**Kick-off: enclosed linear slide module, 300 mm stroke**

We supply machine builders, who bolt our modules into assembly and handling machines. They need a ready-aligned single axis that arrives without motor, drive or sensors. We expect to make 600 a year. It is a mid-priced product: cost matters, but not ahead of straight running.

**Duty**
- Stroke 300 mm, with some reserve at each end for limit switches.
- Payload 50 kg level or 15 kg upright; 500 mm/s and 5 m/s².
- Positioning within 0.1 mm over the stroke.
- If the control fails, the carriage may hit its end at full speed with 50 kg aboard and the motor at peak torque. Nothing may break.

**The customer's motor**
- 400 W servo, 60 mm square flange, pilot 50 mm, four M5 on a 70 mm circle, shaft 14 x 30 mm.
- 3,000 rpm; 1.27 N m rated, 3.8 N m peak.

**Room and mass**
- At most 200 mm wide and 80 mm high, motor included.
- At most 650 mm long, not counting the motor.
- At most 13 kg without the motor.
- It stands on a flat machine bed, which the motor must not touch.
- Customers bolt flat load plates to the carriage, often longer and wider than the slide itself.

**Surroundings**
- Dry halls, 10 to 40 °C. Dust, chips and dropped screws come from above. There is no coolant.
- The customer's machine guards people from moving parts.
- Customers fit their own limit and home sensors and must be able to shift them along the stroke.

**Service**
- Greasing and a change of motor must not require opening the enclosure.

Processes and suppliers are open.

# The design

Heights (z) are above the underside, y is measured from the centre line, and "near" is the side from which the motor's clamp is reached.

**1. What really loads the slide**

Carriage and payload weigh about 52.4 kg. At 5 m/s² they need 52.4 × 5 = 262 N. Upright, 17.4 kg needs 17.4 × (9.81 + 5) = 258 N. Both are small.

The overrun is the hard case. The sliding mass brings ½ × 52.4 × 0.5² = 6.5 J, and the turning parts about 3 J more (estimate). The motor keeps pushing meanwhile. This case sizes the bumpers, the seats and their screws.

**2. Turning 3,000 rpm into 500 mm/s**

- A belt on a small pulley of 60 mm circumference would run at 3 m/s, so it needs a 6:1 reducer.
- A ball screw of 10 mm lead gives 500 mm/s directly. Lead 5 would need 6,000 rpm. Lead 20 would double the travel per degree of motor error.

I take a 16 x 10 rolled screw, class C7, which allows 0.05 mm of lead error over 300 mm.

- Thrust is 2π × 0.9 × 1.27 / 0.010 = 718 N rated, and 2,148 N at peak torque.
- Whirling: with a 13.2 mm root, 468 mm between bearings, pinned ends and a 0.8 margin, the limit is 9.7 × 10⁷ × 13.2 / 468² = 5,850 rpm.

The motor stands in line. Beside the slide it would make 175 + 60 = 235 mm of width, and above or below it would break the height limit. The axis lies at z 34, so the 60 mm flange clears the bed by 4 mm.

A ball screw runs back under load, so for upright use the customer must order a motor with a brake.

**3. A closed roof under a large load plate**

- Bellows that fold to a sixth of 320 mm would add about 53 mm at each end: 570 + 106 = 676 mm, which is too long.
- A slot in the top would face the falling chips.

Instead a fixed cover roofs the whole length, and the carriage reaches out beneath it through a slot on each side. Two wings rise outside the cover to z 70. The cover ends at 66.5, so a load plate of any size passes 3.5 mm above it. The price is a 13.5 mm high opening along each side, through which dust blown sideways can enter. Seen from above, 5 mm also stays open between the cover's edge and each base wall, so some dirt can fall in beside the rails. The cover's edges and the wings must therefore move out 10 mm a side, past the walls' bevelled inner edges: 175 + 20 = 195 mm. The grease gun's line rises outward at 23°, so the slots must then be about 10 × tan 23° = 4 mm higher.

**4. Guides that find their own line**

Two size 20 rails stand 110 mm apart, with two low blocks on each at 75 mm centres. Weight alone, 50 × 9.81 / 4 = 123 N a block, would not ask for this size; in an overrun a tall load pitches the carriage on the 75 mm between block centres, with about 50 × (6,600 − 3,600) / 52.4 = 2.9 kN at the load's centre. How high that centre may lie must be worked out before release. The wide stance is for load plates that overhang sideways. Both rails lie against milled shoulders. Under the carriage only the far blocks meet a shoulder. The near ones have 0.3 mm of play, so the two sides do not fight.

**5. Holding the screw without bending it**

At the motor end, two 7001 angular contact bearings take thrust both ways. At the far end a 6000 bearing slides in its bore. Over 30 K the aluminium base outgrows the steel screw by 11.5 × 10⁻⁶ × 468 × 30 = 0.16 mm, which a second fixed end would turn into load.

Stacked heights scatter by up to 0.2 mm. The nut therefore floats in a 28.4 mm bore until the screw has set its height, and is clamped then. Two pins in cross slots carry thrust from the holder to the carriage and leave its side position free.

The motor-end seat has a 44 x 40 mm nose around the bearings. It enters a tunnel under the carriage, which overlaps it by 30 mm at the end of travel and saves that length.

**6. Stopping a runaway carriage**

Two polyurethane bumpers at each end give about 800 N/mm together: 2 × 35 MPa × 193 mm² / 17 mm. They squeeze 8.2 mm at peak torque, at 800 × 8.2 = 6.6 kN. Metal meets at 8.8 mm, so the compound must be 95 Shore A. By then they must take up 9.5 + 2,148 × 0.0088 = 28.4 J, which needs 730 N/mm, and at 40 °C polyurethane loses more than that 8%. They need more travel, sized on the warm compound; 80 mm of length is spare.

- Screw thrust then reaches about 3.6 kN, because the turning parts push too (estimate). Buckling of the screw starts at π² × 206,000 × 1,490 / 468² = 13.8 kN.
- The blow lands 37 mm above the far seat's soles. Two M8 screws at 11 kN, 14 mm from its heel, hold 2 × 11 × 14 / 37 = 8.3 kN.

**7. Reaching everything with the cover on**

- The motor's coupling clamp is turned by a long 2.5 mm key through the near slot and a hole in the seat.
- The blocks' angled nipples look out through the slots. Their line meets a load plate's underside at y 130, so under wider plates the gun needs a hose.
- The nut's nipple is reached through a 16 mm port in the far end, with the carriage run up to it. It then lies about 72 mm deep, so the grease gun needs a straight pipe.

**8. Bought parts and cables**

Rails, blocks, screw with nut, bearings, locknut, seals, fasteners and a 7.5 N m jaw coupling are bought; the coupling carries the motor's 3.8 N m easily, but 3.6 kN of screw thrust in an overrun means about 3,600 × 0.010 / (2π × 0.9) = 6.4 N m. Whether its M3 clamps hold that on 10 and 14 mm shafts must be asked of the maker. No cables run inside. A T-slot for M3 nuts along each side takes sensor brackets, and two M3 threads in the near wing take a flag.

**Making 600 a year**

- **Base, cover, carriage:** 6063-T6 extrusions, anodised. The base alone uses 330 m a year, enough to carry a die. Only working faces are milled. Rail seats and shoulders share one set-up.
- **Plates, seats, nut holder:** 6061-T6, milled and anodised. Their accurate bores and dowel holes need machining anyway.
- **Bearing cap:** C45, turned and blackened.
- **Two spacers:** C45, turned, hardened and ground without lead, because the seal lips run on them.
- **Four bumpers:** moulded TPU.

**Putting it together**

1. Clamp each rail against its shoulder and screw it down.
2. Slide on the blocks with their nipples, then press in the seat pins. The far pins would block the way.
3. Build the screw group on the bench: nut and holder with screws only snug, fixed seat with bearings, locknut, coupling, far bearing and support seat.
4. Lower the group onto the pins and screw down the seats.
5. Fit the carriage, far blocks first, then near.
6. Run it to the motor end. Tighten the holder, then the nut's flange through the tunnel.
7. Fit the motor plate, slide the cover onto its pins, and close with the end plate.

For repairs the cover slides out from under the load once the end plate is off.

**Check against the brief**

| Target | Verdict |
|---|---|
| Stroke 300 mm with reserve | Met: 320 between bumpers, 10 spare at each end |
| 650 x 200 x 80 mm | Met: 570 x 175 x 70 |
| 13 kg | Met by estimate, 11.25 kg; to be weighed |
| 50 kg level, 15 kg upright, 5 m/s² | Met on thrust: 262 and 258 N against 718 N; upright needs a braked motor |
| 500 mm/s | Met for whirling, 3,000 against 5,850 rpm; not shown for the nut: ball circle times speed, 16.6 × 3,000 = 49,800, lies at the usual 50,000 for rolled screws, so the maker must confirm it before the order |
| Positioning 0.1 mm | Missed by the sum unless the customer's control corrects for the screw's temperature, and to be tested at steady temperature, where the screw's lead may use 0.05; 20 K of warming adds 11.5 × 10⁻⁶ × 300 × 20 = 0.07, together 0.12, and from 10 to 40 °C growth alone takes 0.10. With the correction the 0.05 remains, so class C7 will do, but the nut must be free of play. The module has no temperature sensor, so the test must also show where the customer's can read the screw closely enough |
| Overrun | Missed at 40 °C by the sum, and to be tested, above all there: only 0.6 mm of bumper travel is left, and polyurethane softens as it warms |
| Motor fit, clear of the bed | Met, 4 mm |
| Large load plates | Met, 3.5 mm above the cover |
| Dirt from above | Missed at the edges: rails and screw are roofed, but a 5 mm strip inside each base wall is open |
| 10 to 40 °C | Met for screw growth at the bearings only; running to be tested |
| Movable sensors | Met for shifting; to put the nuts into the T-slots, the end plate must come off |
| Grease and motor change, enclosure shut | Met |
| Straight running | Not shown: rail seats and shoulders share one set-up, but the buyer must name a tolerance, and the bow of steel rails on a warming aluminium base must be worked out |
| Mid price | Not costed; to be priced at 600 a year before release |

Trade-offs I accept: the nut's height is set by hand at assembly, and changing a block means lifting its rail off the base.

**Open points, not yet in the model that follows**

- Cover and wings: hold up release, as the dies depend on them.
- Bumper travel: holds up release, as a softer or warmer compound would let metal meet.
- Nut free of play: holds up only the screw order.

design.py (build123d, millimetres) builds the pieces and their assembly, and ends with product, the parts list, where each made piece names the folder of its shop programs. Its other words: bodies: what moves as one, the first standing still; joins: how the copies of a body hold; joints: a tree, each at 0 in the pose drawn; stops: copies that meet at the end of a range; couples: gears, screws, belts and cables; order: each copy with the way it comes from, and how far; show: about six seconds of the product at work; carries: the load of its use; yearly: how many are made in a year; spec: the ratings, loads, sizes and flows of such a product; tools: tool points with their payload; unit: two parts of one bought reducer or screw. Part 1 of 2:

FILE: design.py
"""Enclosed ball-screw slide, 175 wide, 300 stroke: a bare axis, sold without motor and sensors."""

import math
from collections import namedtuple

from build123d import *


# ---------------------------------------------------------------- kinds of hole
Tap = namedtuple("Tap", "d depth drilled mouth")  # thread, its depth, depth of the core hole, diameter of the lead-in
LEAD_IN = 0.5  # chamfer at bores, spigots and shaft ends
PIN_LEAD_IN = 0.3
Ream = namedtuple("Ream", "d depth through lead_in", defaults=[False, PIN_LEAD_IN])
Clear = namedtuple("Clear", "d depth head sunk", defaults=[0, 0])  # through hole; counterbore's diameter and depth
PITCH = {3: 0.5, 4: 0.7, 5: 0.8, 6: 1.0, 8: 1.25}
CORE = {3: 2.5, 4: 3.3, 5: 4.2, 6: 5.0, 8: 6.8}
REAM_STOCK, REAM_ROOM = 0.2, 0.5  # the drill before a reamer is so much smaller, and goes so much deeper
PRESS, SLIP = 0.03, 0.03  # a dowel's hole under and over its size
PIN_D, SMALL_PIN_D, PIN_L, PIN_SET = 5, 4, 12, 6  # ISO 2338 dowels, and how deep they sit in a blind hole
PIN_SLOT_L = 6.5  # a dowel's slot lies across the module: it takes thrust and leaves the side free

# ---------------------------------------------------------------- the module
WIDTH, HEIGHT = 175, 70
HALF = WIDTH / 2
PLATE_T, BASE_L, END_T = 15, 550, 5
LENGTH = PLATE_T + BASE_L + END_T
STROKE, OVERTRAVEL = 300, 10  # rated, and the reserve at each end before the bumpers, for limit switches and homing
AXIS_Z = 34  # the screw, above the underside
WALL_TOP, WALL_KNEE, WALL_CROWN = 41, 34.5, 84.5
WAIST = [(HALF, 7, 1), (HALF - 1.7, 9, 3.5), (HALF, 16.5, 3)]  # shallow flute near the foot: y, z, radius
ROOF_Z, ROOF_HALF, EAVE_Z = 66.5, 73.5, 61
LEDGE_Y, LEDGE_Z, FLAT_HALF = 48.5, 65.8, 44
ROOF = [(ROOF_HALF, EAVE_Z, 2), (LEDGE_Y, LEDGE_Z, 3), (FLAT_HALF + 1.2, LEDGE_Z, 3.5), (FLAT_HALF, ROOF_Z, 1)]
PLATE_ROOF = [ROOF[0], (LEDGE_Y, ROOF_Z, 3)]  # the plates have the cover's shoulders without its step
COVE_Z, COVE_R = 43, 7  # where the plates' edge turns in under the cover
PLATE_LIFT = 0.3  # the pinned plates end above the underside, so that only the base lies on the host's bed
CORNER_SCREWS = [(82.5, 35.5), (80, 4)]  # upper and lower, y and z
NOTCH_W = 8

# ---------------------------------------------------------------- guides: size 20 rails with low blocks (EGR20, EGH20CA)
RAIL_W, RAIL_H, RAIL_L, RAIL_Y, RAIL_X = 20, 15.5, 483, 55, 58
RAIL_END, RAIL_PITCH, RAIL_HOLES = 20, 60, 8
RAIL_HOLE = Clear(6, RAIL_H, 9.5, 8.5)
RAIL_FLANK = [(10, 0.8), (10, 4.5), (7.8, 6.7), (7.8, 9), (10, 11.2), (10, 13.3), (8.6, 13.9), (8, RAIL_H)]  # the raceways
BLOCK_W, BLOCK_H, BLOCK_LIFT, BLOCK_BODY, BLOCK_CAP, BLOCK_SEAL = 42, 28, 6, 48, 8.5, 2
BLOCK_HOLES, BLOCK_X, BLOCK_THREAD, BLOCK_PLAY = 32, 37.5, 7, 0.05
BLOCK_END = BLOCK_CAP + BLOCK_SEAL
NIPPLE_D, NIPPLE_THREAD, NIPPLE_HOLE, NIPPLE_Z, NIPPLE_HEX, NIPPLE_HEAD = 6, 5, 7, 22, 7, 6.5
NIPPLE_NECK, NIPPLE_L, NIPPLE_BEND, NIPPLE_RISE = 11, 11, 67.5, 23  # the blocks' nipples look up and out through the side slots
ELBOW_NECK, ELBOW_L = 4, 14  # the nut's nipple looks at the grease port in the far end
SEAL_SCREW = (15, 13)
SIDE_PLAY = 0.3  # both rails lie against shoulders; under the carriage only the far blocks do, the near ones stand clear

# ---------------------------------------------------------------- base
FLOOR_Z, SEAT_Z, PAD_Y, SHOULDER_Z, WALL_Y = 9, 16, 43, 20, 78.5
SHOULDER_Y = RAIL_Y + RAIL_W / 2
SLOT_Z, SLOT_MOUTH, SLOT_LIP, SLOT_ROOM, SLOT_DEPTH = 21.5, 3.2, 1.5, 5.8, 4.3  # T-slot for DIN 562 M3 square nuts, slid in with the end plate off
VOID = [(63, 4, 2), (75, 4, 2), (75, 15, 2), (69.5, 15, 2), (66.5, 11.5, 2), (63, 11.5, 2)]
RAIL_TAP, FOOT_TAP, CORNER_TAP = Tap(5, 11, 13, 5.6), Tap(6, 10.5, 12.5, 6.6), Tap(4, 12, 14, 4.6)
SUPPORT_TAP = Tap(8, SEAT_Z + 3, SEAT_Z + 5, 8.6)  # right through
PIN_PRESSED = Ream(PIN_D - PRESS, PIN_SET)
MOUNT_PITCH, MOUNT_ROWS = 120, 4  # holes for the host machine
MOUNT_X = [BASE_L / 2 + MOUNT_PITCH * (k - (MOUNT_ROWS - 1) / 2) for k in range(MOUNT_ROWS)]
MOUNT_HOLE, MOUNT_HOLE_Y = Clear(5.5, FLOOR_Z, 10, 5.5), 32
MOUNT_TAP, MOUNT_TAP_Y = Tap(6, 11, 13, 6.6), 49
DATUM_HOLE, DATUM_SLOT_L = Ream(8, 5), 12  # 8 H7

# ---------------------------------------------------------------- cover
COVER_GAP, COVER_WALL, LIP_Z = 0.2, 2.2, 54.5
COVER_L = BASE_L - COVER_GAP
PORT_Y, PORT_Z, PORT_D, PORT_SLIT, PORT_RIB = 56, 59, 3.3, 1.8, 7.4  # screw ports under the shoulders
PORT_PIN = Ream(SMALL_PIN_D + SLIP, PIN_SET + 1, lead_in=1)
COVER_PIN_L, COVER_PIN_NOSE, COVER_PIN_TIP = 16, 5, 0.8  # the taper lifts a cover that is slid in lying on the carriage

# ---------------------------------------------------------------- motor plate and end plate
# Flange of the 60 square servo (200 and 400 W): pilot 50 H7, four M5 on a circle of 70, for a shaft 14 x 30. It stands 4 clear of the host's bed.
PILOT_D, PILOT_DEPTH, MOTOR_PCD = 50, 6, 70
THROAT_D = 40  # clears the coupling
MOTOR_TAP = Tap(5, 10, 12, 5.6)
PLATE_SCREW, PLATE_HOLE = (23.5, 16), Clear(4.5, PLATE_T, 8, 8)  # either side of the axis, across and up
PLATE_NOTCH, END_NOTCH = 5, 2.4
PLATE_PIN, END_PIN = (44, 24), (40, 28)
PIN_SLIPPED = Ream(PIN_D + SLIP, PIN_SET + 1)
COVER_PIN = Ream(SMALL_PIN_D - PRESS, PIN_SET)
END_PIN_SET = 7.5
END_PIN_PRESSED, END_PIN_HOLE = Ream(SMALL_PIN_D - PRESS, END_PIN_SET), Ream(SMALL_PIN_D + SLIP, END_T, True)
END_HOLE = Clear(4.5, END_T, NOTCH_W, END_NOTCH)
GREASE_PORT_D = 16  # through end plate and support seat, for a grease gun's coupler of 15

# ---------------------------------------------------------------- carriage
CARRIAGE_L, CARRIAGE_X = 155, 242.5
WING_Y, WING_CHAMFER, WING_FOOT, SKIRT_Z = 75.5, 0.5, 3.5, 42
BLOCK_TOP = SEAT_Z + BLOCK_H
TABLE_Z, DECK_Z, DECK_FOOT, DECK_HALF = 53, 62.5, 49.5, 46.5  # the deck's thick edges meet the whole face of the bumpers
TUNNEL_HALF, TUNNEL_Z, TUNNEL_R = 26, 55, 1
LOAD_Y, LOAD_X, LOAD_TAP, LOAD_PIN = 81.5, (51, 69.5), Tap(6, 14, 17, 8.5), Ream(6, 10)  # load face: M6, countersunk; dowels 6 H7
FLAG_PITCH, FLAG_Z, FLAG_TAP = 20, 50, Tap(3, 6, 8, 3.4)
BLOCK_HOLE = Clear(5.5, TABLE_Z - BLOCK_TOP, 10, 5.2)  # ISO 4762 M5 into the blocks
HOLDER_SCREW, DECK_HOLE = (12, 20), Clear(5.5, DECK_Z - TUNNEL_Z, 10.5, 3)  # ISO 7380 M5, with play for the holder to find the screw's line
DECK_PIN = Ream(PIN_D - PRESS, DECK_HOLE.depth, True)  # pressed in flush with the deck

# ---------------------------------------------------------------- ball screw 16 x 10 with DIN 69051 flanged nut
SCREW_D, LEAD, GROOVE_R, GROOVE_DEPTH = 16, 10, 1.7, 1.4
NUT_D, NUT_BODY, FLANGE_D, FLANGE_T, FLANGE_FLATS, FLANGE_PCD = 28, 47, 48, 10, 40, 38
FLANGE_ANGLES, OIL_ANGLE = (-45, 0, 45, 135, 180, 225), -22.5
HOLDER_L, HOLDER_HALF, HOLDER_DROP, HOLDER_BEVEL = 40, 25, 21, 5
NUT_PLAY = 0.4  # the nut floats on the holder's face until the screw has set its height
HOLDER_BORE = NUT_D + NUT_PLAY
FLANGE_TAP, HOLDER_TAP = Tap(5, 12, 14, 5.6), Tap(5, 10, 12, 5.6)
STUB_D, JOURNAL_D, JOURNAL_PITCH, TAIL_D = 10, 12, 1, 10
CLIP_GROOVE_D, CLIP_GROOVE_W, CLIP_T, TAIL_L = 9.6, 1.1, 1, 12  # DIN 471 for a 10 shaft
TAIL_KEY, TAIL_SOCKET = 5, 6  # a hex key in the far end holds the screw while the locknut is tightened

# ---------------------------------------------------------------- bearings, seals and coupling
FIXED_BEARING, FLOAT_BEARING = (JOURNAL_D, 28, 8), (TAIL_D, 26, 8)  # 7001 and 6000: bore, outside, width
FLOAT_PLAY, TAIL_PRESS = 0.02, 0.01  # the far outer ring slides in its seat, G7; its inner ring is tight on the journal, m5
SEAL_D, SEAL_T, SEAL_SEAT, SEAL_BACK_D = 24, 3, 3.5, 18
SEAL_PRESS, LIP_PRESS = 0.25, 0.4  # the free seal is so much over its seat, and its lip so much under the spacer
SPACER_D, SPACER_L, SPACER_BORE = 16, 7, JOURNAL_D + 0.03
LOCKNUT_HEX, LOCKNUT_HEX_L, LOCKNUT_BOSS, LOCKNUT_L = 19, 8, 17, 10
SET_D, SET_L, SET_AT = 4, 5, LOCKNUT_HEX_L / 2
CAP_D, CAP_T, CAP_SPIGOT, CAP_GAP, CAP_PLAY, CAP_PCD = 40, 5, 2.1, 0.6, 0.05, 34  # the gap stays open on a bearing pair 0.5 under width
CAP_HOLE, CAP_TAP, CAP_ANGLES = Clear(3.4, CAP_T), Tap(3, 8.5, 10, 3.4), range(0, 360, 60)
COUPLING_D, COUPLING_L, HUB_L, MOTOR_SHAFT_D, MOTOR_SHAFT_L = 30, 35, 11, 14, 30
SPIDER_GAP, SHAFT_SHORT = 1.5, 1  # from each hub to the spider; each shaft ends so far inside its hub
CLAMP_Y, CLAMP_SEAT, CLAMP_SLIT = 10.5, 3.5, 1

# places along the screw, from the motor face
COUPLING_X = MOTOR_SHAFT_L + SHAFT_SHORT - HUB_L
STUB_X = COUPLING_X + COUPLING_L - HUB_L + SHAFT_SHORT
THREAD_X = COUPLING_X + COUPLING_L + 2
LOCKNUT_X = THREAD_X + 1
SET_X = LOCKNUT_X + SET_AT
BEARING_X = LOCKNUT_X + LOCKNUT_L + SPACER_L
CAP_X = BEARING_X + 2 * FIXED_BEARING[2]
GROOVES_X = CAP_X + SPACER_L

# ---------------------------------------------------------------- bearing seats and bumpers
FIXED_L, SUPPORT_L = 42, 23
SUPPORT_X = PLATE_T + BASE_L - SUPPORT_L
TAIL_X = SUPPORT_X + 5
FOOT_Y, FOOT_Z = SHOULDER_Y - 0.5, SEAT_Z + RAIL_H
TOWER_Y, TOWER_Z, TOWER_R, BELLY_Y, BELLY_Z, BELLY_RUN = 45, 62, 8.5, 28, 10, 12
FIXED_SCREWS_X, FIXED_PIN_X, SUPPORT_SCREW_X, SUPPORT_PIN_X, FOOT_PIN_Y = (8, 33), 20.5, 9, 17.5, 48.5
FOOT_HOLE = Clear(6.6, RAIL_H, 11, 8.5)
SUPPORT_HOLE = Clear(9, RAIL_H, 14, 8)  # two M8 at 11 kN, 14 from the heel, keep the soles down under a blow of 8 kN
NOSE_W, NOSE_H, NOSE_R = 44, 40, 4
NOSE_TOP = AXIS_Z + NOSE_H / 2
NOSE_END = CAP_X + CAP_SPIGOT - CAP_GAP - PLATE_T
ROOM_D, ROOM_L, NUT_ROOM_D = 40, 27, 34  # rooms for the coupling and the locknut
NUT_ROOM_L = LOCKNUT_X + LOCKNUT_L + 1.5 - PLATE_T
SIDE_KEY = (COUPLING_X + HUB_L / 2 - PLATE_T, AXIS_Z + CLAMP_Y)  # a long hex key reaches the motor's clamp through the near slot, cover on
TOP_KEY = (COUPLING_X + COUPLING_L - HUB_L / 2 - PLATE_T, CLAMP_Y)  # over the screw's clamp
SIDE_KEY_D, TOP_KEY_D, WINDOW_D = 5, 6, 14  # the window shows the locknut and its set screw
PLATE_TAP = Tap(4, 11, 13, 4.6)
# A pair of bumpers, about 800 N/mm, stops 50 kg from 500 mm/s in 5 mm, and with the motor at peak torque in 8.2, at 6.6 kN; metal meets at 8.8.
BUMPER_D, BUMPER_L, BUMPER_FLOOR, BUMPER_ROOM, BUMPER_HOLE, BUMPER_DRAFT = 18, 17, 4.4, 8, 5.7, 1  # 95 Shore A
SLEEVE_D, SLEEVE_BORE, SLEEVE_L = 6, 4.3, 4  # the screw is tightened on a steel sleeve and only nips the bumper's floor
BUMPER_CHAMFER, BUMPER_AT, BUMPER_TAP = 1, (35.5, 53), Tap(4, 12.5, 14.5, 4.6)
BUMPER_PROUD = (SUPPORT_X - PLATE_T - FIXED_L - CARRIAGE_L - STROKE) / 2 - OVERTRAVEL  # in front of the seats' feet
SHELF_Z, SHELF_L = 41, BUMPER_L - BUMPER_PROUD  # the towers are cut back for the bumpers and the carriage's end
TRAVEL = (PLATE_T + FIXED_L + BUMPER_PROUD + CARRIAGE_L / 2 - CARRIAGE_X, SUPPORT_X - BUMPER_PROUD - CARRIAGE_L / 2 - CARRIAGE_X)
STROKE_ENDS = (TRAVEL[0] + OVERTRAVEL, TRAVEL[1] - OVERTRAVEL)


# ---------------------------------------------------------------- patterns
def pair(y, z):
    """Two places on an end face, left and right."""
    return [(y, z), (-y, z)]


def rows(xs, y):
    """Places on a level face, in a near and a far row."""
    return [(x, y) for x in xs] + [(x, -y) for x in reversed(xs)]


def mirrored(half):
    return half + [(-y, *rest) for y, *rest in reversed(half)]


def about_axis(y, z):
    return [(y, AXIS_Z + z), (-y, AXIS_Z + z), (-y, AXIS_Z - z), (y, AXIS_Z - z)]


def on_circle(pcd, angles, z=AXIS_Z):
    return [(pcd / 2 * math.cos(math.radians(a)), z + pcd / 2 * math.sin(math.radians(a))) for a in angles]


RAIL_HOLES_X = [RAIL_END + RAIL_PITCH * k for k in range(RAIL_HOLES)]
BASE_RAIL_TAPS = rows([RAIL_X - PLATE_T + x for x in RAIL_HOLES_X], RAIL_Y)
BASE_FOOT_TAPS = rows(FIXED_SCREWS_X, RAIL_Y)
BASE_SUPPORT_TAPS = rows([BASE_L - SUPPORT_L + SUPPORT_SCREW_X], RAIL_Y)
BASE_PINS = rows([FIXED_PIN_X, BASE_L - SUPPORT_L + SUPPORT_PIN_X], FOOT_PIN_Y)
CORNERS = [p for corner in CORNER_SCREWS for p in pair(*corner)]
PORTS = pair(PORT_Y, PORT_Z)
MOTOR_TAPS = on_circle(MOTOR_PCD, (45, 135, 225, 315))
FLANGE_HOLES = on_circle(FLANGE_PCD, FLANGE_ANGLES, 0)
BLOCKS = rows([-BLOCK_X, BLOCK_X], RAIL_Y)
BLOCK_SCREWS_X = [x + s * BLOCK_HOLES / 2 for x in (-BLOCK_X, BLOCK_X) for s in (-1, 1)]
BLOCK_SCREWS = rows(BLOCK_SCREWS_X, RAIL_Y + BLOCK_HOLES / 2) + rows(BLOCK_SCREWS_X, RAIL_Y - BLOCK_HOLES / 2)
LOAD_TAPS = rows(sorted(s * x for x in LOAD_X for s in (-1, 1)), LOAD_Y)
HOLDER_SCREWS = rows([-HOLDER_SCREW[0], HOLDER_SCREW[0]], HOLDER_SCREW[1])
HOLDER_PINS = rows([0], HOLDER_SCREW[1])
FLAG_TAPS = [(-FLAG_PITCH / 2, FLAG_Z), (FLAG_PITCH / 2, FLAG_Z)]
CAP_SCREWS = on_circle(CAP_PCD, CAP_ANGLES)
BLOCK_TAPS = rows([-BLOCK_HOLES / 2, BLOCK_HOLES / 2], BLOCK_HOLES / 2)
OIL_WAY = Vector(0, *on_circle(2, [OIL_ANGLE], 0)[0])
OIL_PORT = Plane(Vector(FLANGE_T / 2, 0, 0) + OIL_WAY * FLANGE_D / 2, x_dir=(1, 0, 0), z_dir=OIL_WAY)
GREASE_PORT = on_circle(FLANGE_D + 2 * ELBOW_NECK, [OIL_ANGLE])
SET_FACE = Plane((0, LOCKNUT_HEX / 2, SET_AT), z_dir=(0, 1, 0))

# outlines across the module: y, z and the corner's radius
PLATE_EDGE = mirrored([(HALF, PLATE_LIFT, 0.5), *WAIST, (HALF, WALL_KNEE, 3), (WALL_CROWN, WALL_TOP, 2), (ROOF_HALF, COVE_Z, COVE_R), *PLATE_ROOF])
SEAT_EDGE = mirrored([(BELLY_Y, BELLY_Z, 3), (BELLY_Y + BELLY_RUN, SEAT_Z, 10), (FOOT_Y, SEAT_Z, 0.8), (FOOT_Y, FOOT_Z, 1), (TOWER_Y, FOOT_Z, TOWER_R), (TOWER_Y, TOWER_Z, 3)])
NOSE_EDGE = [(y, z, NOSE_R) for y, z in about_axis(NOSE_W / 2, NOSE_H / 2)]
SHELF_EDGE = mirrored([(FOOT_Y, SHELF_Z, 0), (NOSE_W / 2, SHELF_Z, TOWER_R), (NOSE_W / 2, NOSE_TOP, NOSE_R)])  # open: from one side over the nose to the other
HOLDER_TOP = TUNNEL_Z - AXIS_Z
HOLDER_EDGE = mirrored([(HOLDER_HALF - HOLDER_BEVEL, -HOLDER_DROP, 2), (HOLDER_HALF, HOLDER_BEVEL - HOLDER_DROP, 2), (HOLDER_HALF, HOLDER_TOP, 0.5)])


# ---------------------------------------------------------------- sketches and holes
def front(x):
    """An end face that looks toward the motor."""
    return Plane((x, 0, 0), x_dir=(0, -1, 0), z_dir=(-1, 0, 0))


def back(x):
    return Plane.YZ.offset(x)


def top(z):
    return Plane.XY.offset(z)


def under(z):
    return Plane((0, 0, z), x_dir=(1, 0, 0), z_dir=(0, 0, -1))


def outline(corners):
    """A face from corners (x, y, radius)."""
    with BuildSketch() as sketch:
        Polygon(*[c[:2] for c in corners], align=None)
        for radius in sorted({c[2] for c in corners} - {0}):
            spots = [Vector(c[:2]) for c in corners if c[2] == radius]
            fillet([v for v in sketch.vertices() if any((Vector(v) - s).length < 1e-4 for s in spots)], radius)
    return sketch.sketch


def turned(profile):
    """A solid of revolution about z from points (radius, z)."""
    with BuildPart() as part:
        with BuildSketch(Plane.XZ):
            Polygon(*profile, align=None)
        revolve(axis=Axis.Z)
    return part.part


def ring(bore, outside, length, edge):
    """The profile of a ring that stands on z = 0, with all edges chamfered."""
    a, b = bore / 2, outside / 2
    return [(a, edge), (a + edge, 0), (b - edge, 0), (b, edge), (b, length - edge), (b - edge, length), (a + edge, length), (a, length - edge)]


def mouth(d, lead_in):
    return [(0, 0), (d / 2 + lead_in, 0), (d / 2, -lead_in)]


def drill_point(d, depth):
    return [(d / 2, -depth), (0, -depth - d / 2 / math.tan(math.radians(59)))]


def room(hole):
    """The profile of a tapped, reamed or clearance hole, from its face at z = 0 downward."""
    r = hole.d / 2
    if isinstance(hole, Tap):
        core = CORE[hole.d]
        return mouth(hole.d, hole.mouth / 2 - r) + [(r, -hole.depth), (core / 2, -hole.depth)] + drill_point(core, hole.drilled)
    if isinstance(hole, Ream):
        if hole.through:
            return mouth(hole.d, hole.lead_in) + [(r, -hole.depth), (0, -hole.depth)]
        core = round(hole.d - REAM_STOCK, 1)
        return mouth(hole.d, hole.lead_in) + [(r, -hole.depth), (core / 2, -hole.depth)] + drill_point(core, hole.depth + REAM_ROOM)
    head = [(hole.head / 2, 0), (hole.head / 2, -hole.sunk), (r, -hole.sunk)] if hole.head else [(r, 0)]
    return [(0, 0), *head, (r, -hole.depth), (0, -hole.depth)]


def from_above(hole, rise):
    """A counterbored hole that is sunk from so much higher up."""
    return hole._replace(depth=hole.depth + rise, sunk=hole.sunk + rise)


def bore(*steps):
    """The profile of a stepped bore from (diameter, depth), with a lead-in at each step."""
    profile, z = [(0, 0)], 0
    for d, depth in steps:
        profile += [(d / 2 + LEAD_IN, -z), (d / 2, -z - LEAD_IN), (d / 2, -depth)]
        z = depth
    return profile + [(0, -z)]


def holes(face, places, hole):
    """Cuts a pattern of holes into the part that is being built."""
    cutter = turned(hole if isinstance(hole, list) else room(hole))
    with Locations(face):
        with Locations(*places):
            add(cutter, mode=Mode.SUBTRACT)


def base_section(stock=0):
    """stock: what the extrusion carries on the underside, the rail seats and their shoulders."""
    lip, floor = HALF - SLOT_LIP, HALF - SLOT_DEPTH
    slot = [(HALF, -SLOT_MOUTH / 2, 0.4), (lip, -SLOT_MOUTH / 2, 0.4), (lip, -SLOT_ROOM / 2, 0.4), (floor, -SLOT_ROOM / 2, 0.4)]
    slot = [(y, SLOT_Z + z, r) for y, z, r in slot] + [(y, SLOT_Z - z, r) for y, z, r in reversed(slot)]
    wall = [(HALF, WALL_KNEE, 3), (WALL_CROWN, WALL_TOP, 1), (WALL_CROWN - 3, WALL_TOP, 1), (WALL_Y, WALL_TOP - 4, 1), (WALL_Y, SHOULDER_Z, 2)]
    pad = [(SHOULDER_Y - stock, SHOULDER_Z, 0), (SHOULDER_Y - stock, SEAT_Z + stock, 0), (PAD_Y, SEAT_Z + stock, 0), (PAD_Y, FLOOR_Z, 3)]
    with BuildSketch() as section:
        add(outline(mirrored([(HALF, -stock, 0), *WAIST, *slot, *wall, *pad])))
        for side in (1, -1):
            add(outline([(side * y, z, r) for y, z, r in VOID[::side]]), mode=Mode.SUBTRACT)
    return section.sketch


def cover_section():
    slope = (LEDGE_Z - EAVE_Z) / (ROOF_HALF - LEDGE_Y)
    inside = lambda y: EAVE_Z - COVER_WALL + slope * (ROOF_HALF - y)
    lip, outer, inner, low = ROOF_HALF - COVER_WALL, PORT_Y + PORT_RIB / 2, PORT_Y - PORT_RIB / 2, PORT_Z - PORT_RIB / 2
    rib = [(inner, inside(inner), 1), (inner, low, 2.5), (outer, low, 2.5), (outer, inside(outer), 1)]
    half = [(FLAT_HALF, ROOF_Z - COVER_WALL, 3), *rib, (lip, inside(lip), 1), (lip, LIP_Z, 0.8), (ROOF_HALF, LIP_Z, 0.8), *ROOF]
    with BuildSketch() as section:
        add(outline(mirrored(half)))
        with Locations(*PORTS):
            Circle(PORT_D / 2, mode=Mode.SUBTRACT)
            Rectangle(PORT_SLIT, PORT_RIB, align=(Align.CENTER, Align.MAX), mode=Mode.SUBTRACT)
    return section.sketch


def notch_ends():
    """Each corner screw with the place beyond the edge to which its notch runs out."""
    (y1, z1), (y2, z2) = CORNER_SCREWS
    return list(zip(CORNERS, pair(y1 + 1.5 * NOTCH_W, z1) + pair(y2, z2 - 1.5 * NOTCH_W)))


def notches():
    with BuildSketch() as sketch:
        for screw, end in notch_ends():
            SlotCenterPoint((Vector(screw) + Vector(end)) / 2, end, NOTCH_W)
    return sketch.sketch


def pin_slots(places):
    with BuildSketch() as sketch:
        with Locations(*places):
            SlotOverall(PIN_SLOT_L, PIN_SLIPPED.d, rotation=90)
    return sketch.sketch


def above_shelf():
    return outline([*SHELF_EDGE[::-1], (FOOT_Y, HEIGHT, 0), (-FOOT_Y, HEIGHT, 0)])


def carriage_section(stock=0):
    """stock: what the extrusion carries on the block seats, in the tunnel and on the wing tops."""
    tunnel = [(TUNNEL_HALF - stock, TUNNEL_Z - stock, TUNNEL_R), (TUNNEL_HALF - stock, BLOCK_TOP - stock, 0)]
    shoulder = RAIL_Y + BLOCK_W / 2 - stock
    skirt = [(shoulder, BLOCK_TOP - stock, 0), (shoulder, SKIRT_Z, 0), (HALF - WING_FOOT, SKIRT_Z, 0.5), (HALF, SKIRT_Z + WING_FOOT, 0.5)]
    wing = [(HALF, HEIGHT + stock, 0), (WING_Y + WING_CHAMFER + stock, HEIGHT + stock, 0), (WING_Y, HEIGHT - WING_CHAMFER, 0), (WING_Y, TABLE_Z, 1)]
    return outline(mirrored(tunnel + skirt + wing + [(DECK_FOOT, TABLE_Z, 1), (DECK_HALF, DECK_Z, 2)]))


def rail_section(play=0):
    flank = [(RAIL_W / 2 - RAIL_FLANK[0][1], 0), *RAIL_FLANK]
    with BuildSketch() as section:
        Polygon(*mirrored(flank), align=None)
        if play:
            offset(amount=play, kind=Kind.INTERSECTION)
    return section.sketch


def block_section(shrink, play):
    with BuildSketch() as section:
        add(outline(mirrored([(BLOCK_W / 2 - shrink, BLOCK_LIFT, 1), (BLOCK_W / 2 - shrink, BLOCK_H - shrink, 0.6)])))
        add(rail_section(play), mode=Mode.SUBTRACT)
    return section.sketch


# ---------------------------------------------------------------- made pieces
def make_base():
    with BuildPart() as base:
        with BuildSketch(back(0)):
            add(base_section())
        extrude(amount=BASE_L)
        holes(top(SEAT_Z), BASE_RAIL_TAPS, RAIL_TAP)
        holes(top(SEAT_Z), BASE_FOOT_TAPS, FOOT_TAP)
        holes(top(SEAT_Z), BASE_SUPPORT_TAPS, SUPPORT_TAP)
        holes(top(SEAT_Z), BASE_PINS, PIN_PRESSED)
        holes(top(FLOOR_Z), rows(MOUNT_X, MOUNT_HOLE_Y), MOUNT_HOLE)
        holes(under(0), rows(MOUNT_X, MOUNT_TAP_Y), MOUNT_TAP)
        holes(under(0), [(MOUNT_X[0], 0)], DATUM_HOLE)
        with BuildSketch():
            with Locations((MOUNT_X[-1], 0)):
                SlotOverall(DATUM_SLOT_L, DATUM_HOLE.d)
        extrude(amount=DATUM_HOLE.depth, mode=Mode.SUBTRACT)
        holes(front(0), CORNERS, CORNER_TAP)
        holes(back(BASE_L), CORNERS, CORNER_TAP)
    return base.part


def make_cover():
    with BuildPart() as cover:
        with BuildSketch(back(0)):
            add(cover_section())
        extrude(amount=COVER_L)
        holes(front(0), PORTS, PORT_PIN)
        holes(back(COVER_L), PORTS, CORNER_TAP)
    return cover.part


def make_motor_plate():
    with BuildPart() as plate:
        with BuildSketch(back(0)):
            add(outline(PLATE_EDGE))
        extrude(amount=PLATE_T)
        with BuildSketch(back(0)):
            add(notches())
        extrude(amount=PLATE_NOTCH, mode=Mode.SUBTRACT)
        holes(front(0), [(0, AXIS_Z)], bore((PILOT_D, PILOT_DEPTH), (THROAT_D, PLATE_T)))
        holes(front(0), MOTOR_TAPS, MOTOR_TAP)
        holes(front(0), about_axis(*PLATE_SCREW), PLATE_HOLE)
        holes(front(0), CORNERS, Clear(PLATE_HOLE.d, PLATE_T))
        holes(back(PLATE_T), pair(*PLATE_PIN), PIN_SLIPPED)
        holes(back(PLATE_T), PORTS, COVER_PIN)
    return plate.part


def make_end_plate():
    with BuildPart() as plate:
        with BuildSketch(back(0)):
            add(outline(PLATE_EDGE))
        extrude(amount=END_T)
        with BuildSketch(back(END_T)):
            add(notches())
        extrude(amount=-END_NOTCH, mode=Mode.SUBTRACT)
        holes(back(END_T), CORNERS, Clear(END_HOLE.d, END_T))
        holes(back(END_T), PORTS, END_HOLE)
        holes(front(0), pair(*END_PIN), END_PIN_HOLE)
        holes(back(END_T), GREASE_PORT, bore((GREASE_PORT_D, END_T)))
    return plate.part


def make_carriage():
    with BuildPart() as carriage:
        with BuildSketch(back(0)):
            add(carriage_section())
        extrude(amount=CARRIAGE_L / 2, both=True)
        with Locations((0, -RAIL_Y - BLOCK_W / 2, SKIRT_Z)):
            Box(CARRIAGE_L, SIDE_PLAY, BLOCK_TOP - SKIRT_Z, align=(Align.CENTER, Align.MAX, Align.MIN), mode=Mode.SUBTRACT)
        holes(top(HEIGHT), LOAD_TAPS, LOAD_TAP)
        holes(top(HEIGHT), rows([0], LOAD_Y), LOAD_PIN)
        # sunk from the level of the wing tops: the outer rows leave four flutes in each wing
        holes(top(HEIGHT), BLOCK_SCREWS, from_above(BLOCK_HOLE, HEIGHT - TABLE_Z))
        holes(top(DECK_Z), HOLDER_SCREWS, DECK_HOLE)
        holes(under(TUNNEL_Z), HOLDER_PINS, DECK_PIN)
        holes(Plane.XZ.offset(HALF), FLAG_TAPS, FLAG_TAP)
    return carriage.part


def make_nut_holder():
    with BuildPart() as holder:
        with BuildSketch(back(0)):
            add(outline(HOLDER_EDGE))
        extrude(amount=HOLDER_L / 2, both=True)
        holes(back(HOLDER_L / 2), [(0, 0)], bore((HOLDER_BORE, HOLDER_L)))
        holes(back(HOLDER_L / 2), FLANGE_HOLES, FLANGE_TAP)
        holes(top(HOLDER_TOP), HOLDER_SCREWS, HOLDER_TAP)
        holes(top(HOLDER_TOP), HOLDER_PINS, PIN_SLIPPED)
        with BuildSketch(top(HOLDER_TOP)):
            add(pin_slots(HOLDER_PINS))
        extrude(amount=-PIN_SLIPPED.depth, mode=Mode.SUBTRACT)
    return holder.part


def make_fixed_seat():
    bearings = NOSE_END + PLATE_T - BEARING_X
    with BuildPart() as seat:
        with BuildSketch(back(0)):
            add(outline(SEAT_EDGE))
        extrude(amount=FIXED_L)
        with BuildSketch(back(FIXED_L)):
            add(outline(NOSE_EDGE))
        extrude(amount=NOSE_END - FIXED_L)
        with BuildSketch(back(FIXED_L)):
            add(above_shelf())
        extrude(amount=-SHELF_L, mode=Mode.SUBTRACT)
        holes(front(0), [(0, AXIS_Z)], bore((ROOM_D, ROOM_L), (NUT_ROOM_D, NUT_ROOM_L)))
        holes(back(NOSE_END), [(0, AXIS_Z)], bore((FIXED_BEARING[1], bearings), (SEAL_D, bearings + SEAL_SEAT)))
        holes(back(NOSE_END), [(0, AXIS_Z)], Clear(SEAL_BACK_D, NOSE_END))
        holes(back(NOSE_END), CAP_SCREWS, CAP_TAP)
        holes(back(FIXED_L - SHELF_L), pair(*BUMPER_AT), BUMPER_TAP)
        holes(front(0), about_axis(*PLATE_SCREW), PLATE_TAP)
        holes(front(0), pair(*PLATE_PIN), PIN_PRESSED)
        holes(top(SHELF_Z), rows(FIXED_SCREWS_X, RAIL_Y), from_above(FOOT_HOLE, SHELF_Z - FOOT_Z))
        holes(under(SEAT_Z), rows([FIXED_PIN_X], FOOT_PIN_Y), PIN_SLIPPED)
        with BuildSketch(top(SEAT_Z)):
            add(pin_slots([(FIXED_PIN_X, -FOOT_PIN_Y)]))  # the far dowel places a seat, the near one only squares it
        extrude(amount=PIN_SLIPPED.depth, mode=Mode.SUBTRACT)
        holes(Plane.XZ.offset(TOWER_Y), [SIDE_KEY], Clear(SIDE_KEY_D, TOWER_Y))
        holes(top(NOSE_TOP), [TOP_KEY], Clear(TOP_KEY_D, NOSE_H / 2))
        holes(top(NOSE_TOP), [(SET_X - PLATE_T, 0)], Clear(WINDOW_D, NOSE_H / 2))
    return seat.part


def make_support_seat():
    with BuildPart() as seat:
        with BuildSketch(back(0)):
            add(outline(SEAT_EDGE))
        extrude(amount=SUPPORT_L)
        with BuildSketch(back(0)):
            add(above_shelf())
        extrude(amount=SHELF_L, mode=Mode.SUBTRACT)
        holes(front(0), [(0, AXIS_Z)], bore((FLOAT_BEARING[1] + FLOAT_PLAY, SUPPORT_L)))
        holes(front(SHELF_L), pair(*BUMPER_AT), BUMPER_TAP)
        holes(back(SUPPORT_L), GREASE_PORT, bore((GREASE_PORT_D, SUPPORT_L)))
        holes(back(SUPPORT_L), pair(*END_PIN), END_PIN_PRESSED)
        holes(top(SHELF_Z), rows([SUPPORT_SCREW_X], RAIL_Y), from_above(SUPPORT_HOLE, SHELF_Z - FOOT_Z))
        holes(under(SEAT_Z), rows([SUPPORT_PIN_X], FOOT_PIN_Y), PIN_SLIPPED)
        with BuildSketch(top(SEAT_Z)):
            add(pin_slots([(SUPPORT_PIN_X, -FOOT_PIN_Y)]))
        extrude(amount=PIN_SLIPPED.depth, mode=Mode.SUBTRACT)
    return seat.part


def make_bearing_cap():
    """The spigot's face, at z = 0, clamps the outer rings."""
    spigot, rim, seal, c, height = (FIXED_BEARING[1] - CAP_PLAY) / 2, CAP_D / 2, SEAL_D / 2, PIN_LEAD_IN, CAP_SPIGOT + CAP_T
    with BuildPart() as cap:
        add(turned([(seal + c, 0), (spigot - c, 0), (spigot, c), (spigot, CAP_SPIGOT), (rim, CAP_SPIGOT), (rim, height),
                    (SEAL_BACK_D / 2, height), (SEAL_BACK_D / 2, SEAL_SEAT), (seal, SEAL_SEAT), (seal, c)]))
        holes(top(height), on_circle(CAP_PCD, CAP_ANGLES, 0), CAP_HOLE)
    return cap.part


def make_spacer():
    """Hardened and plunge-ground: a seal's lip runs on it."""
    return turned(ring(SPACER_BORE, SPACER_D, SPACER_L, PIN_LEAD_IN))


def bumper_profile():
    """Widest at the foot of the tip's chamfer, where the mould parts."""
    draft, r, tip = math.tan(math.radians(BUMPER_DRAFT)), BUMPER_D / 2, BUMPER_L - BUMPER_CHAMFER
    rim = BUMPER_ROOM / 2 + (BUMPER_L - BUMPER_FLOOR) * draft
    hole = [(rim, BUMPER_L), (BUMPER_ROOM / 2, BUMPER_FLOOR), (BUMPER_HOLE / 2 + BUMPER_FLOOR * draft, BUMPER_FLOOR), (BUMPER_HOLE / 2, 0)]
    return [(r - tip * draft, 0), (r, tip), (r - BUMPER_CHAMFER, BUMPER_L), *hole]


def make_bumper():
    return turned(bumper_profile())


# ---------------------------------------------------------------- bought pieces
def make_rail():
    with BuildPart() as rail:
        with BuildSketch(back(0)):
            add(rail_section())
        extrude(amount=RAIL_L)
        holes(top(RAIL_H), [(x, 0) for x in RAIL_HOLES_X], RAIL_HOLE)
    return rail.part


def make_guide_block():
    with BuildPart() as block:
        with BuildSketch(back(0)):
            add(block_section(0, BLOCK_PLAY))
        extrude(amount=BLOCK_BODY / 2, both=True)
        holes(top(BLOCK_H), BLOCK_TAPS, Clear(5, BLOCK_THREAD))
        for end in (front(-BLOCK_BODY / 2), back(BLOCK_BODY / 2)):
            holes(end, pair(*SEAL_SCREW), Clear(3, BLOCK_THREAD))
    return block.part


def make_block_end_cap():
    """The ball return with its end seal."""
    with BuildPart() as cap:
        with BuildSketch(back(0)):
            add(block_section(0.5, 0.3))
        extrude(amount=BLOCK_CAP)
        with BuildSketch(back(BLOCK_CAP)):
            add(block_section(1, BLOCK_PLAY))
        extrude(amount=BLOCK_SEAL)
        holes(back(BLOCK_END), [(0, NIPPLE_Z)], Clear(NIPPLE_D, NIPPLE_HOLE))
        holes(back(BLOCK_END), pair(*SEAL_SCREW), Clear(3.2, BLOCK_END))
    return cap.part


def nipple_head(z):
    return [(2, z), (2, z + 1.5), (3.25, z + 3), (3.25, z + 4.5), (2, z + NIPPLE_HEAD), (0.7, z + NIPPLE_HEAD), (0.7, z)]


def make_bumper_sleeve():
    return turned(ring(SLEEVE_BORE, SLEEVE_D, SLEEVE_L, 0.1))


def make_grease_nipple():
    """Screwed in along z; its head leans toward +x."""
    with BuildPart() as nipple:
        Cylinder(NIPPLE_D / 2, NIPPLE_THREAD, align=(Align.CENTER, Align.CENTER, Align.MAX))
        with BuildSketch():
            RegularPolygon(NIPPLE_HEX / 2, 6, major_radius=False, rotation=30)
        extrude(amount=NIPPLE_NECK + NIPPLE_HEX / 2)
        with Locations(Location((0, 0, NIPPLE_NECK), (0, NIPPLE_BEND, 0))):
            Cylinder(NIPPLE_D / 2 - 0.5, NIPPLE_L - NIPPLE_HEAD, align=(Align.CENTER, Align.CENTER, Align.MIN))
            add(turned(nipple_head(NIPPLE_L - NIPPLE_HEAD)))
    return nipple.part


def make_elbow_nipple():
    with BuildPart() as nipple:
        Cylinder(NIPPLE_D / 2, NIPPLE_THREAD, align=(Align.CENTER, Align.CENTER, Align.MAX))
        Box(NIPPLE_HEX, NIPPLE_HEX, ELBOW_NECK + NIPPLE_HEX / 2, align=(Align.CENTER, Align.CENTER, Align.MIN))
        with Locations(Plane((0, 0, ELBOW_NECK), z_dir=(1, 0, 0))):
            Cylinder(NIPPLE_D / 2, ELBOW_L - NIPPLE_HEAD, align=(Align.CENTER, Align.CENTER, Align.MIN))
            add(turned(nipple_head(ELBOW_L - NIPPLE_HEAD)))
    return nipple.part


def make_locknut():
    """M12 x 1; the hexagon stands on z = 0, the boss bears on the spacer."""
    with BuildPart() as nut:
        add(turned(ring(JOURNAL_D, LOCKNUT_BOSS, LOCKNUT_L, PIN_LEAD_IN)))
        with BuildSketch():
            RegularPolygon(LOCKNUT_HEX / 2, 6, major_radius=False)
            Circle(JOURNAL_D / 2 + PIN_LEAD_IN, mode=Mode.SUBTRACT)
        extrude(amount=LOCKNUT_HEX_L)
        holes(SET_FACE, [(0, 0)], Clear(SET_D, LOCKNUT_HEX / 2))
    return nut.part


def make_ball_screw():
    """Along z from the end of its coupling stub; right-handed."""
    thread, start, tail = THREAD_X - STUB_X, GROOVES_X - STUB_X, TAIL_X - STUB_X
    groove, end = tail + FLOAT_BEARING[2], tail + TAIL_L
    stub, journal, r, t, g, c = STUB_D / 2, JOURNAL_D / 2, SCREW_D / 2, (TAIL_D + TAIL_PRESS) / 2, CLIP_GROOVE_D / 2, LEAD_IN
    centre = r - GROOVE_DEPTH + GROOVE_R
    with BuildPart() as turn:
        with BuildSketch(Plane.XZ):
            with Locations((centre, 0)):
                Circle(GROOVE_R)
        sweep(path=Edge.make_helix(LEAD, LEAD, centre), is_frenet=True)
    with BuildPart() as screw:
        with Locations((0, 0, start)):
            Cylinder(r, tail - start, align=(Align.CENTER, Align.CENTER, Align.MIN), rotation=(0, 0, 90))
        with Locations([(0, 0, z) for z in range(int(start) + 3, int(tail) - LEAD - 2, LEAD)]):
            add(turn.part, mode=Mode.SUBTRACT)
        add(turned([(0, 0), (stub - c, 0), (stub, c), (stub, thread), (journal - c, thread), (journal, thread + c), (journal, start), (0, start)]))
        add(turned([(0, tail), (t, tail), (t, groove), (g, groove), (g, groove + CLIP_GROOVE_W), (t, groove + CLIP_GROOVE_W), (t, end - c), (t - c, end), (0, end)]))
        with BuildSketch(top(end)):
            RegularPolygon(TAIL_KEY / 2, 6, major_radius=False)
        extrude(amount=-TAIL_SOCKET, mode=Mode.SUBTRACT)
    return screw.part


def make_ball_nut():
    """Along x, with the flange's seat at x = 0."""
    with BuildPart() as nut:
        with BuildSketch(back(0)):
            Circle(FLANGE_D / 2)
            Rectangle(FLANGE_D + 1, FLANGE_FLATS, mode=Mode.INTERSECT)
        extrude(amount=FLANGE_T)
        with BuildSketch(back(0)):
            Circle((NUT_D - 0.02) / 2)  # g6
        extrude(amount=-NUT_BODY)
        chamfer(nut.edges().group_by(Axis.X)[0], LEAD_IN)
        holes(back(FLANGE_T), [(0, 0)], Clear(SCREW_D + 0.1, NUT_BODY + FLANGE_T))
        holes(back(FLANGE_T), FLANGE_HOLES, Clear(5.5, FLANGE_T))
        holes(OIL_PORT, [(0, 0)], Clear(NIPPLE_D, NIPPLE_HOLE))
    return nut.part


def make_inner_ring(bearing):
    d, outside, width = bearing
    return turned(ring(d, d + 0.32 * (outside - d), width, 0.3))


def make_outer_ring(bearing):
    """With the room of its balls and cage"""
    d, outside, width = bearing
    a, b, r = (d + 0.32 * (outside - d)) / 2 + 0.05, outside / 2 - 2.3, outside / 2
    return turned([(a, 0.5), (b, 0.5), (b, 0), (r - 0.3, 0), (r, 0.3), (r, width - 0.3), (r - 0.3, width), (b, width), (b, width - 0.5), (a, width - 0.5)])


def make_shaft_seal():
    """Its back stands on z = 0; the lip points at the bearings."""
    r, lip = (SEAL_D + SEAL_PRESS) / 2, (SPACER_D - LIP_PRESS) / 2
    return turned([(lip + 0.8, 0), (r - 0.3, 0), (r, 0.3), (r, SEAL_T), (r - 1, SEAL_T), (r - 1, 1), (lip + 1.5, 1), (lip + 0.7, SEAL_T - 0.3), (lip, SEAL_T - 0.6), (lip, SEAL_T - 1)])


def make_circlip():
    with BuildPart() as clip:
        with BuildSketch():
            with Locations((0, -0.3)):
                Circle(CLIP_GROOVE_D / 2 + 1.5)
            with Locations((-2.1, 6.3), (2.1, 6.3)):
                Circle(1.7)
                Circle(0.75, mode=Mode.SUBTRACT)
            Circle(CLIP_GROOVE_D / 2, mode=Mode.SUBTRACT)
            Rectangle(1, 10, align=(Align.CENTER, Align.MIN), mode=Mode.SUBTRACT)
        extrude(amount=CLIP_T)
    return clip.part


def jaws(turn, width):
    """Three sectors of the coupling's ring of jaws."""
    with BuildSketch() as sketch:
        for k in range(3):
            Polygon((0, 0), *on_circle(2 * COUPLING_D, (turn + 120 * k - width / 2, turn + 120 * k + width / 2), 0), align=None)
        Circle(COUPLING_D / 2, mode=Mode.INTERSECT)
        Circle(8, mode=Mode.SUBTRACT)
    return sketch.sketch


def make_coupling_hub(bore_d, way, turn):
    """Along x from its outer face; way: where its jaws point; turn: from the slit to the first jaw. The clamp screw stands upright."""
    with BuildPart() as hub:
        with BuildSketch(back(0)):
            Circle(COUPLING_D / 2)
            Circle(bore_d / 2, mode=Mode.SUBTRACT)
            Rectangle(COUPLING_D, CLAMP_SLIT, align=(Align.MIN, Align.CENTER), mode=Mode.SUBTRACT)
        extrude(amount=way * HUB_L)
        with BuildSketch(back(way * HUB_L)):
            add(jaws(turn, 36))
        extrude(amount=way * (COUPLING_L - 2 * HUB_L - SPIDER_GAP))
        place = [(way * HUB_L / 2, CLAMP_Y)]
        holes(top(COUPLING_D / 2), place, Clear(3.4, COUPLING_D / 2, 6, COUPLING_D / 2 - CLAMP_SEAT))
        holes(top(0), place, Clear(3, COUPLING_D / 2))
    return hub.part


def make_coupling_spider():
    with BuildPart() as spider:
        with BuildSketch(back(0)):
            Circle(COUPLING_D / 2 - 0.2)
            for turn in (30, -30):
                add(jaws(turn, 36), mode=Mode.SUBTRACT)
            Circle(4, mode=Mode.SUBTRACT)
        extrude(amount=COUPLING_L - 2 * (HUB_L + SPIDER_GAP))
    return spider.part


HEADS = {3: (5.5, 2.5), 4: (7, 3), 5: (8.5, 4), 6: (10, 5), 8: (13, 6)}  # ISO 4762: head and key


def socket_screw(head, d, length, key, socket):
    """head: its profile from the axis round to the shank; socket: top and depth of the key's hole."""
    tip = 0.12 * d
    with BuildPart() as screw:
        add(turned([*head, (d / 2, tip - length), (d / 2 - tip, -length), (0, -length)]))
        with BuildSketch(top(socket[0])):
            RegularPolygon(key / 2, 6, major_radius=False)
        extrude(amount=-socket[1], mode=Mode.SUBTRACT)
    return screw.part


def make_cap_screw(d, length):
    across, key = HEADS[d]
    return socket_screw([(0, d), (0.45 * across, d), (across / 2, 0.9 * d), (across / 2, 0), (d / 2, 0)], d, length, key, (d, 0.55 * d))


def make_button_screw(d, length):
    dome = [(0, 0.55), (0.39, 0.55), (0.68, 0.4), (0.86, 0.22), (0.95, 0.08), (0.95, 0), (0.5, 0)]
    return socket_screw([(r * d, z * d) for r, z in dome], d, length, {3: 2, 4: 2.5, 5: 3}[d], (0.55 * d, 0.33 * d))


def make_set_screw():
    return socket_screw([(0, 0), (SET_D / 2, 0)], SET_D, SET_L, 2, (0, 1.5))


def make_dowel(d):
    return turned([(0, 0), (0.4 * d, 0), (d / 2, 0.1 * d), (d / 2, PIN_L - 0.1 * d), (0.4 * d, PIN_L), (0, PIN_L)])


def make_cover_pin():
    r = SMALL_PIN_D / 2
    return turned([(0, 0), (0.8 * r, 0), (r, 0.2 * r), (r, COVER_PIN_L - COVER_PIN_NOSE), (COVER_PIN_TIP / 2, COVER_PIN_L), (0, COVER_PIN_L)])


def at(face, places, x=0):
    """The places of a pattern on a face, moved along the module by x."""
    return [Pos(x, 0, 0) * face.location * Pos(*p) for p in places]


def on_axis(x):
    """A round piece's z along the screw."""
    return back(x).location * Pos(0, AXIS_Z)


def nipple_place(x, y):
    """On the outer end of the block at x, y, with the head turned toward the slot on its side."""
    end, side, rise = math.copysign(1, x), math.copysign(1, y), math.radians(NIPPLE_RISE)
    seat = (CARRIAGE_X + x + end * (BLOCK_BODY / 2 + BLOCK_END), y, SEAT_Z + NIPPLE_Z)
    return Plane(seat, x_dir=(0, side * math.cos(rise), math.sin(rise)), z_dir=(end, 0, 0)).location

FLANGE_X = CARRIAGE_X + HOLDER_L / 2
MOTOR_HUB = Pos(COUPLING_X, 0, AXIS_Z) * Rot(90, 0, 0)  # its clamp screw looks at the near slot
SCREW_HUB = Pos(COUPLING_X + COUPLING_L, 0, AXIS_Z)
BLOCK_PLACES = [Pos(CARRIAGE_X + x, y, SEAT_Z) * Rot(0, 0, 180 * (x < 0)) for x, y in BLOCKS]
BUMPER_PLACES = at(back(PLATE_T + FIXED_L - SHELF_L), pair(*BUMPER_AT)) + at(front(SUPPORT_X + SHELF_L), pair(*BUMPER_AT))
BLOCK_ENDS = [p * Rot(0, 0, turn) * Pos(BLOCK_BODY / 2, 0, 0) for p in BLOCK_PLACES for turn in (0, 180)]

if __name__ == "__main__":
    rail, block, block_cap, nipple = make_rail(), make_guide_block(), make_block_end_cap(), make_grease_nipple()
    spacer, seal, bumper, sleeve = make_spacer(), make_shaft_seal(), make_bumper(), make_bumper_sleeve()
    inner, outer = make_inner_ring(FIXED_BEARING), make_outer_ring(FIXED_BEARING)
    dowel, small_dowel, cover_pin = make_dowel(PIN_D), make_dowel(SMALL_PIN_D), make_cover_pin()
    button, small_button, large_button = make_button_screw(4, 12), make_button_screw(3, 16), make_button_screw(5, 12)
    m3x12, m4x16, m4x20 = make_cap_screw(3, 12), make_cap_screw(4, 16), make_cap_screw(4, 20)
    m5x10, m5x16, m5x20 = make_cap_screw(5, 10), make_cap_screw(5, 16), make_cap_screw(5, 20)
    m6x16, m8x20 = make_cap_screw(6, 16), make_cap_screw(8, 20)
    assembly = Compound(children=[
        Pos(PLATE_T, 0, 0) * make_base(),  # Base-1
        Pos(PLATE_T + COVER_GAP, 0, 0) * make_cover(),  # Cover-1
        Pos(0, 0, 0) * make_motor_plate(),  # Motor plate-1
        Pos(PLATE_T + BASE_L, 0, 0) * make_end_plate(),  # End plate-1
        Pos(PLATE_T, 0, 0) * make_fixed_seat(),  # Fixed seat-1
        Pos(SUPPORT_X, 0, 0) * make_support_seat(),  # Support seat-1
        on_axis(CAP_X) * make_bearing_cap(),  # Bearing cap-1
        *[p * bumper for p in BUMPER_PLACES],  # Bumper
        *[p * sleeve for p in BUMPER_PLACES],  # Bumper sleeve
        *[Pos(RAIL_X, y, SEAT_Z) * rail for y in (RAIL_Y, -RAIL_Y)],  # Rail
        Pos(CARRIAGE_X, 0, 0) * make_carriage(),  # Carriage-1
        Pos(CARRIAGE_X, 0, AXIS_Z) * make_nut_holder(),  # Nut holder-1
        *[p * block for p in BLOCK_PLACES],  # Guide block
        *[p * block_cap for p in BLOCK_ENDS],  # Block end cap
        *[p * q * small_button for p in BLOCK_ENDS for q in at(back(BLOCK_END), pair(*SEAL_SCREW))],  # Seal screw
        *[nipple_place(x, y) * nipple for x, y in BLOCKS],  # Grease nipple
        on_axis(STUB_X) * make_ball_screw(),  # Ball screw-1
        Pos(FLANGE_X, 0, AXIS_Z) * make_ball_nut(),  # Ball nut-1
        Pos(FLANGE_X, 0, AXIS_Z) * OIL_PORT.location * make_elbow_nipple(),  # Elbow nipple-1
        *[on_axis(BEARING_X + k * FIXED_BEARING[2]) * inner for k in (0, 1)],  # Fixed bearing inner ring
        *[on_axis(BEARING_X + k * FIXED_BEARING[2]) * outer for k in (0, 1)],  # Fixed bearing outer ring
        on_axis(TAIL_X) * make_inner_ring(FLOAT_BEARING),  # Far bearing inner ring-1
        on_axis(TAIL_X) * make_outer_ring(FLOAT_BEARING),  # Far bearing outer ring-1
        on_axis(TAIL_X + FLOAT_BEARING[2]) * make_circlip(),  # Circlip-1
        *[on_axis(x) * spacer for x in (BEARING_X - SPACER_L, CAP_X)],  # Spacer
        on_axis(BEARING_X - SEAL_SEAT) * seal,  # Shaft seal-1
        on_axis(CAP_X + SEAL_SEAT) * Rot(180, 0, 0) * seal,  # Shaft seal-2
        on_axis(LOCKNUT_X) * make_locknut(),  # Locknut-1
        Pos(SET_X, 0, AXIS_Z + JOURNAL_D / 2 + SET_L) * make_set_screw(),  # Set screw-1
        MOTOR_HUB * make_coupling_hub(MOTOR_SHAFT_D, 1, -60),  # Coupling motor hub-1
        Pos(COUPLING_X + HUB_L + SPIDER_GAP, 0, AXIS_Z) * make_coupling_spider(),  # Coupling spider-1
        SCREW_HUB * make_coupling_hub(STUB_D, -1, -30),  # Coupling screw hub-1
        *[hub * Pos(way * HUB_L / 2, CLAMP_Y, CLAMP_SEAT) * m3x12 for hub, way in ((MOTOR_HUB, 1), (SCREW_HUB, -1))],  # Clamp screw
        *[p * m5x16 for p in at(top(SEAT_Z + RAIL_H - RAIL_HOLE.sunk), BASE_RAIL_TAPS, PLATE_T)],  # Rail screw
        *[p * m6x16 for p in at(top(FOOT_Z - FOOT_HOLE.sunk), BASE_FOOT_TAPS, PLATE_T)],  # Seat screw
        *[p * m8x20 for p in at(top(FOOT_Z - SUPPORT_HOLE.sunk), BASE_SUPPORT_TAPS, PLATE_T)],  # Support screw
        *[p * m5x10 for p in at(top(TABLE_Z - BLOCK_HOLE.sunk), BLOCK_SCREWS, CARRIAGE_X)],  # Block screw
        *[p * large_button for p in at(top(DECK_Z - DECK_HOLE.sunk), HOLDER_SCREWS, CARRIAGE_X)],  # Holder screw
        *[Pos(0, 0, AXIS_Z) * p * m5x20 for p in at(back(FLANGE_X + FLANGE_T), FLANGE_HOLES)],  # Flange screw
        *[p * m3x12 for p in at(back(CAP_X + CAP_SPIGOT + CAP_T), CAP_SCREWS)],  # Cap screw
        *[p * Pos(0, 0, SLEEVE_L) * button for p in BUMPER_PLACES],  # Bumper screw
        *[p * m4x20 for p in at(front(PLATE_NOTCH), CORNERS)],  # Corner screw
        *[p * m4x16 for p in at(front(PLATE_HOLE.sunk), about_axis(*PLATE_SCREW))],  # Plate screw
        *[p * button for p in at(back(LENGTH - END_NOTCH), CORNERS + PORTS)],  # End screw
        *[p * dowel for p in at(top(SEAT_Z - PIN_SET), BASE_PINS, PLATE_T)],  # Seat pin
        *[p * dowel for p in at(top(DECK_Z - PIN_L), HOLDER_PINS, CARRIAGE_X)],  # Holder pin
        *[p * dowel for p in at(front(PLATE_T + PIN_SET), pair(*PLATE_PIN))],  # Plate pin
        *[p * cover_pin for p in at(back(PLATE_T - PIN_SET), PORTS)],  # Cover pin
        *[p * small_dowel for p in at(back(PLATE_T + BASE_L - END_PIN_SET), pair(*END_PIN))],  # End pin
    ])


def copies(name, *numbers):
    """Copies by their numbers, or the first so many."""
    return [f"{name}-{n}" for n in (numbers if len(numbers) > 1 else range(1, numbers[0] + 1))]


def made(folder, material, finish):
    return {"folder": folder, "material": material, "finish": finish}


def thread(male, d, pitch, start, end):
    return {"male": male, "d": d, "pitch": pitch, "from": list(start), "to": list(end)}


def put(what, way=None, travel=None):
    what = [what] if isinstance(what, str) else what
    return {"put": what, "from": way, "travel": travel} if way else {"put": what}


def block_group(n, outward, inward):
    """A guide block as it is delivered, and its nipple, which has no room to swing once the block is on the rail."""
    return {"group": f"block {n}", "steps": [
        put(f"Guide block-{n}"),
        put(f"Block end cap-{2 * n - 1}", outward, 10),
        put(copies("Seal screw", 4 * n - 3, 4 * n - 2), outward, 20),
        put(f"Block end cap-{2 * n}", inward, 10),
        put(copies("Seal screw", 4 * n - 1, 4 * n), inward, 20),
        put(f"Grease nipple-{n}", outward, 10),
    ]}


UP, MOTOR_END, FAR_END, NEAR_SIDE = [0, 0, 1], [-1, 0, 0], [1, 0, 0], [0, -1, 0]
EXTRUDED, PLATE, STEEL, SILVER = "aluminium 6063-T6", "aluminium 6061-T6", "steel C45", "aluminium"
BLOCK = "linear guide block EGH20CA, light preload"
BALL_SCREW = f"ball screw SFU1610 C7, {TAIL_X + TAIL_L - STUB_X} long, ends machined, with flanged nut"
ANGULAR = "angular contact ball bearing 7001 A DF, 12x28x8"
COUPLING = "jaw coupling D30 L35, clamp hubs 14 and 10, 7.5 N m"
# With the user's 400 W servo: 500 mm/s at 3000 rpm; the payload at 5 m/s2 takes 0.7 N m.
# The screw runs back under load, so upright (15 kg) the motor needs a brake. The host machine guards the open slots.
MOTOR_NM, MOTOR_PEAK_NM, EFFICIENCY, PAYLOAD_KG = 1.27, 3.8, 0.9, 50
OVERRUN_N = 6600  # on a pair of bumpers
THRUST_N, PEAK_THRUST_N = (int(2000 * math.pi * EFFICIENCY * torque / LEAD) for torque in (MOTOR_NM, MOTOR_PEAK_NM))

product = {
    "name": f"Enclosed ball-screw slide {WIDTH} x {STROKE}",
    "yearly": 600,
    "pieces": {
        "Base": made("base", EXTRUDED, SILVER),
        "Cover": made("cover", EXTRUDED, SILVER),
        "Carriage": made("carriage", EXTRUDED, SILVER),
        "Motor plate": made("motor_plate", PLATE, SILVER),
        "End plate": made("end_plate", PLATE, SILVER),
        "Fixed seat": made("fixed_seat", PLATE, SILVER),
        "Support seat": made("support_seat", PLATE, SILVER),
        "Nut holder": made("nut_holder", PLATE, SILVER),
        "Bearing cap": made("bearing_cap", STEEL, "blackened steel"),
        "Spacer": made("spacer", STEEL, "steel"),
        "Bumper": made("bumper", "TPU", "black rubber"),
        "Rail": {"bought": "linear guide rail EGR20, 483 long", "material": "bearing steel 100Cr6", "finish": "blackened steel", "grams": 1000},
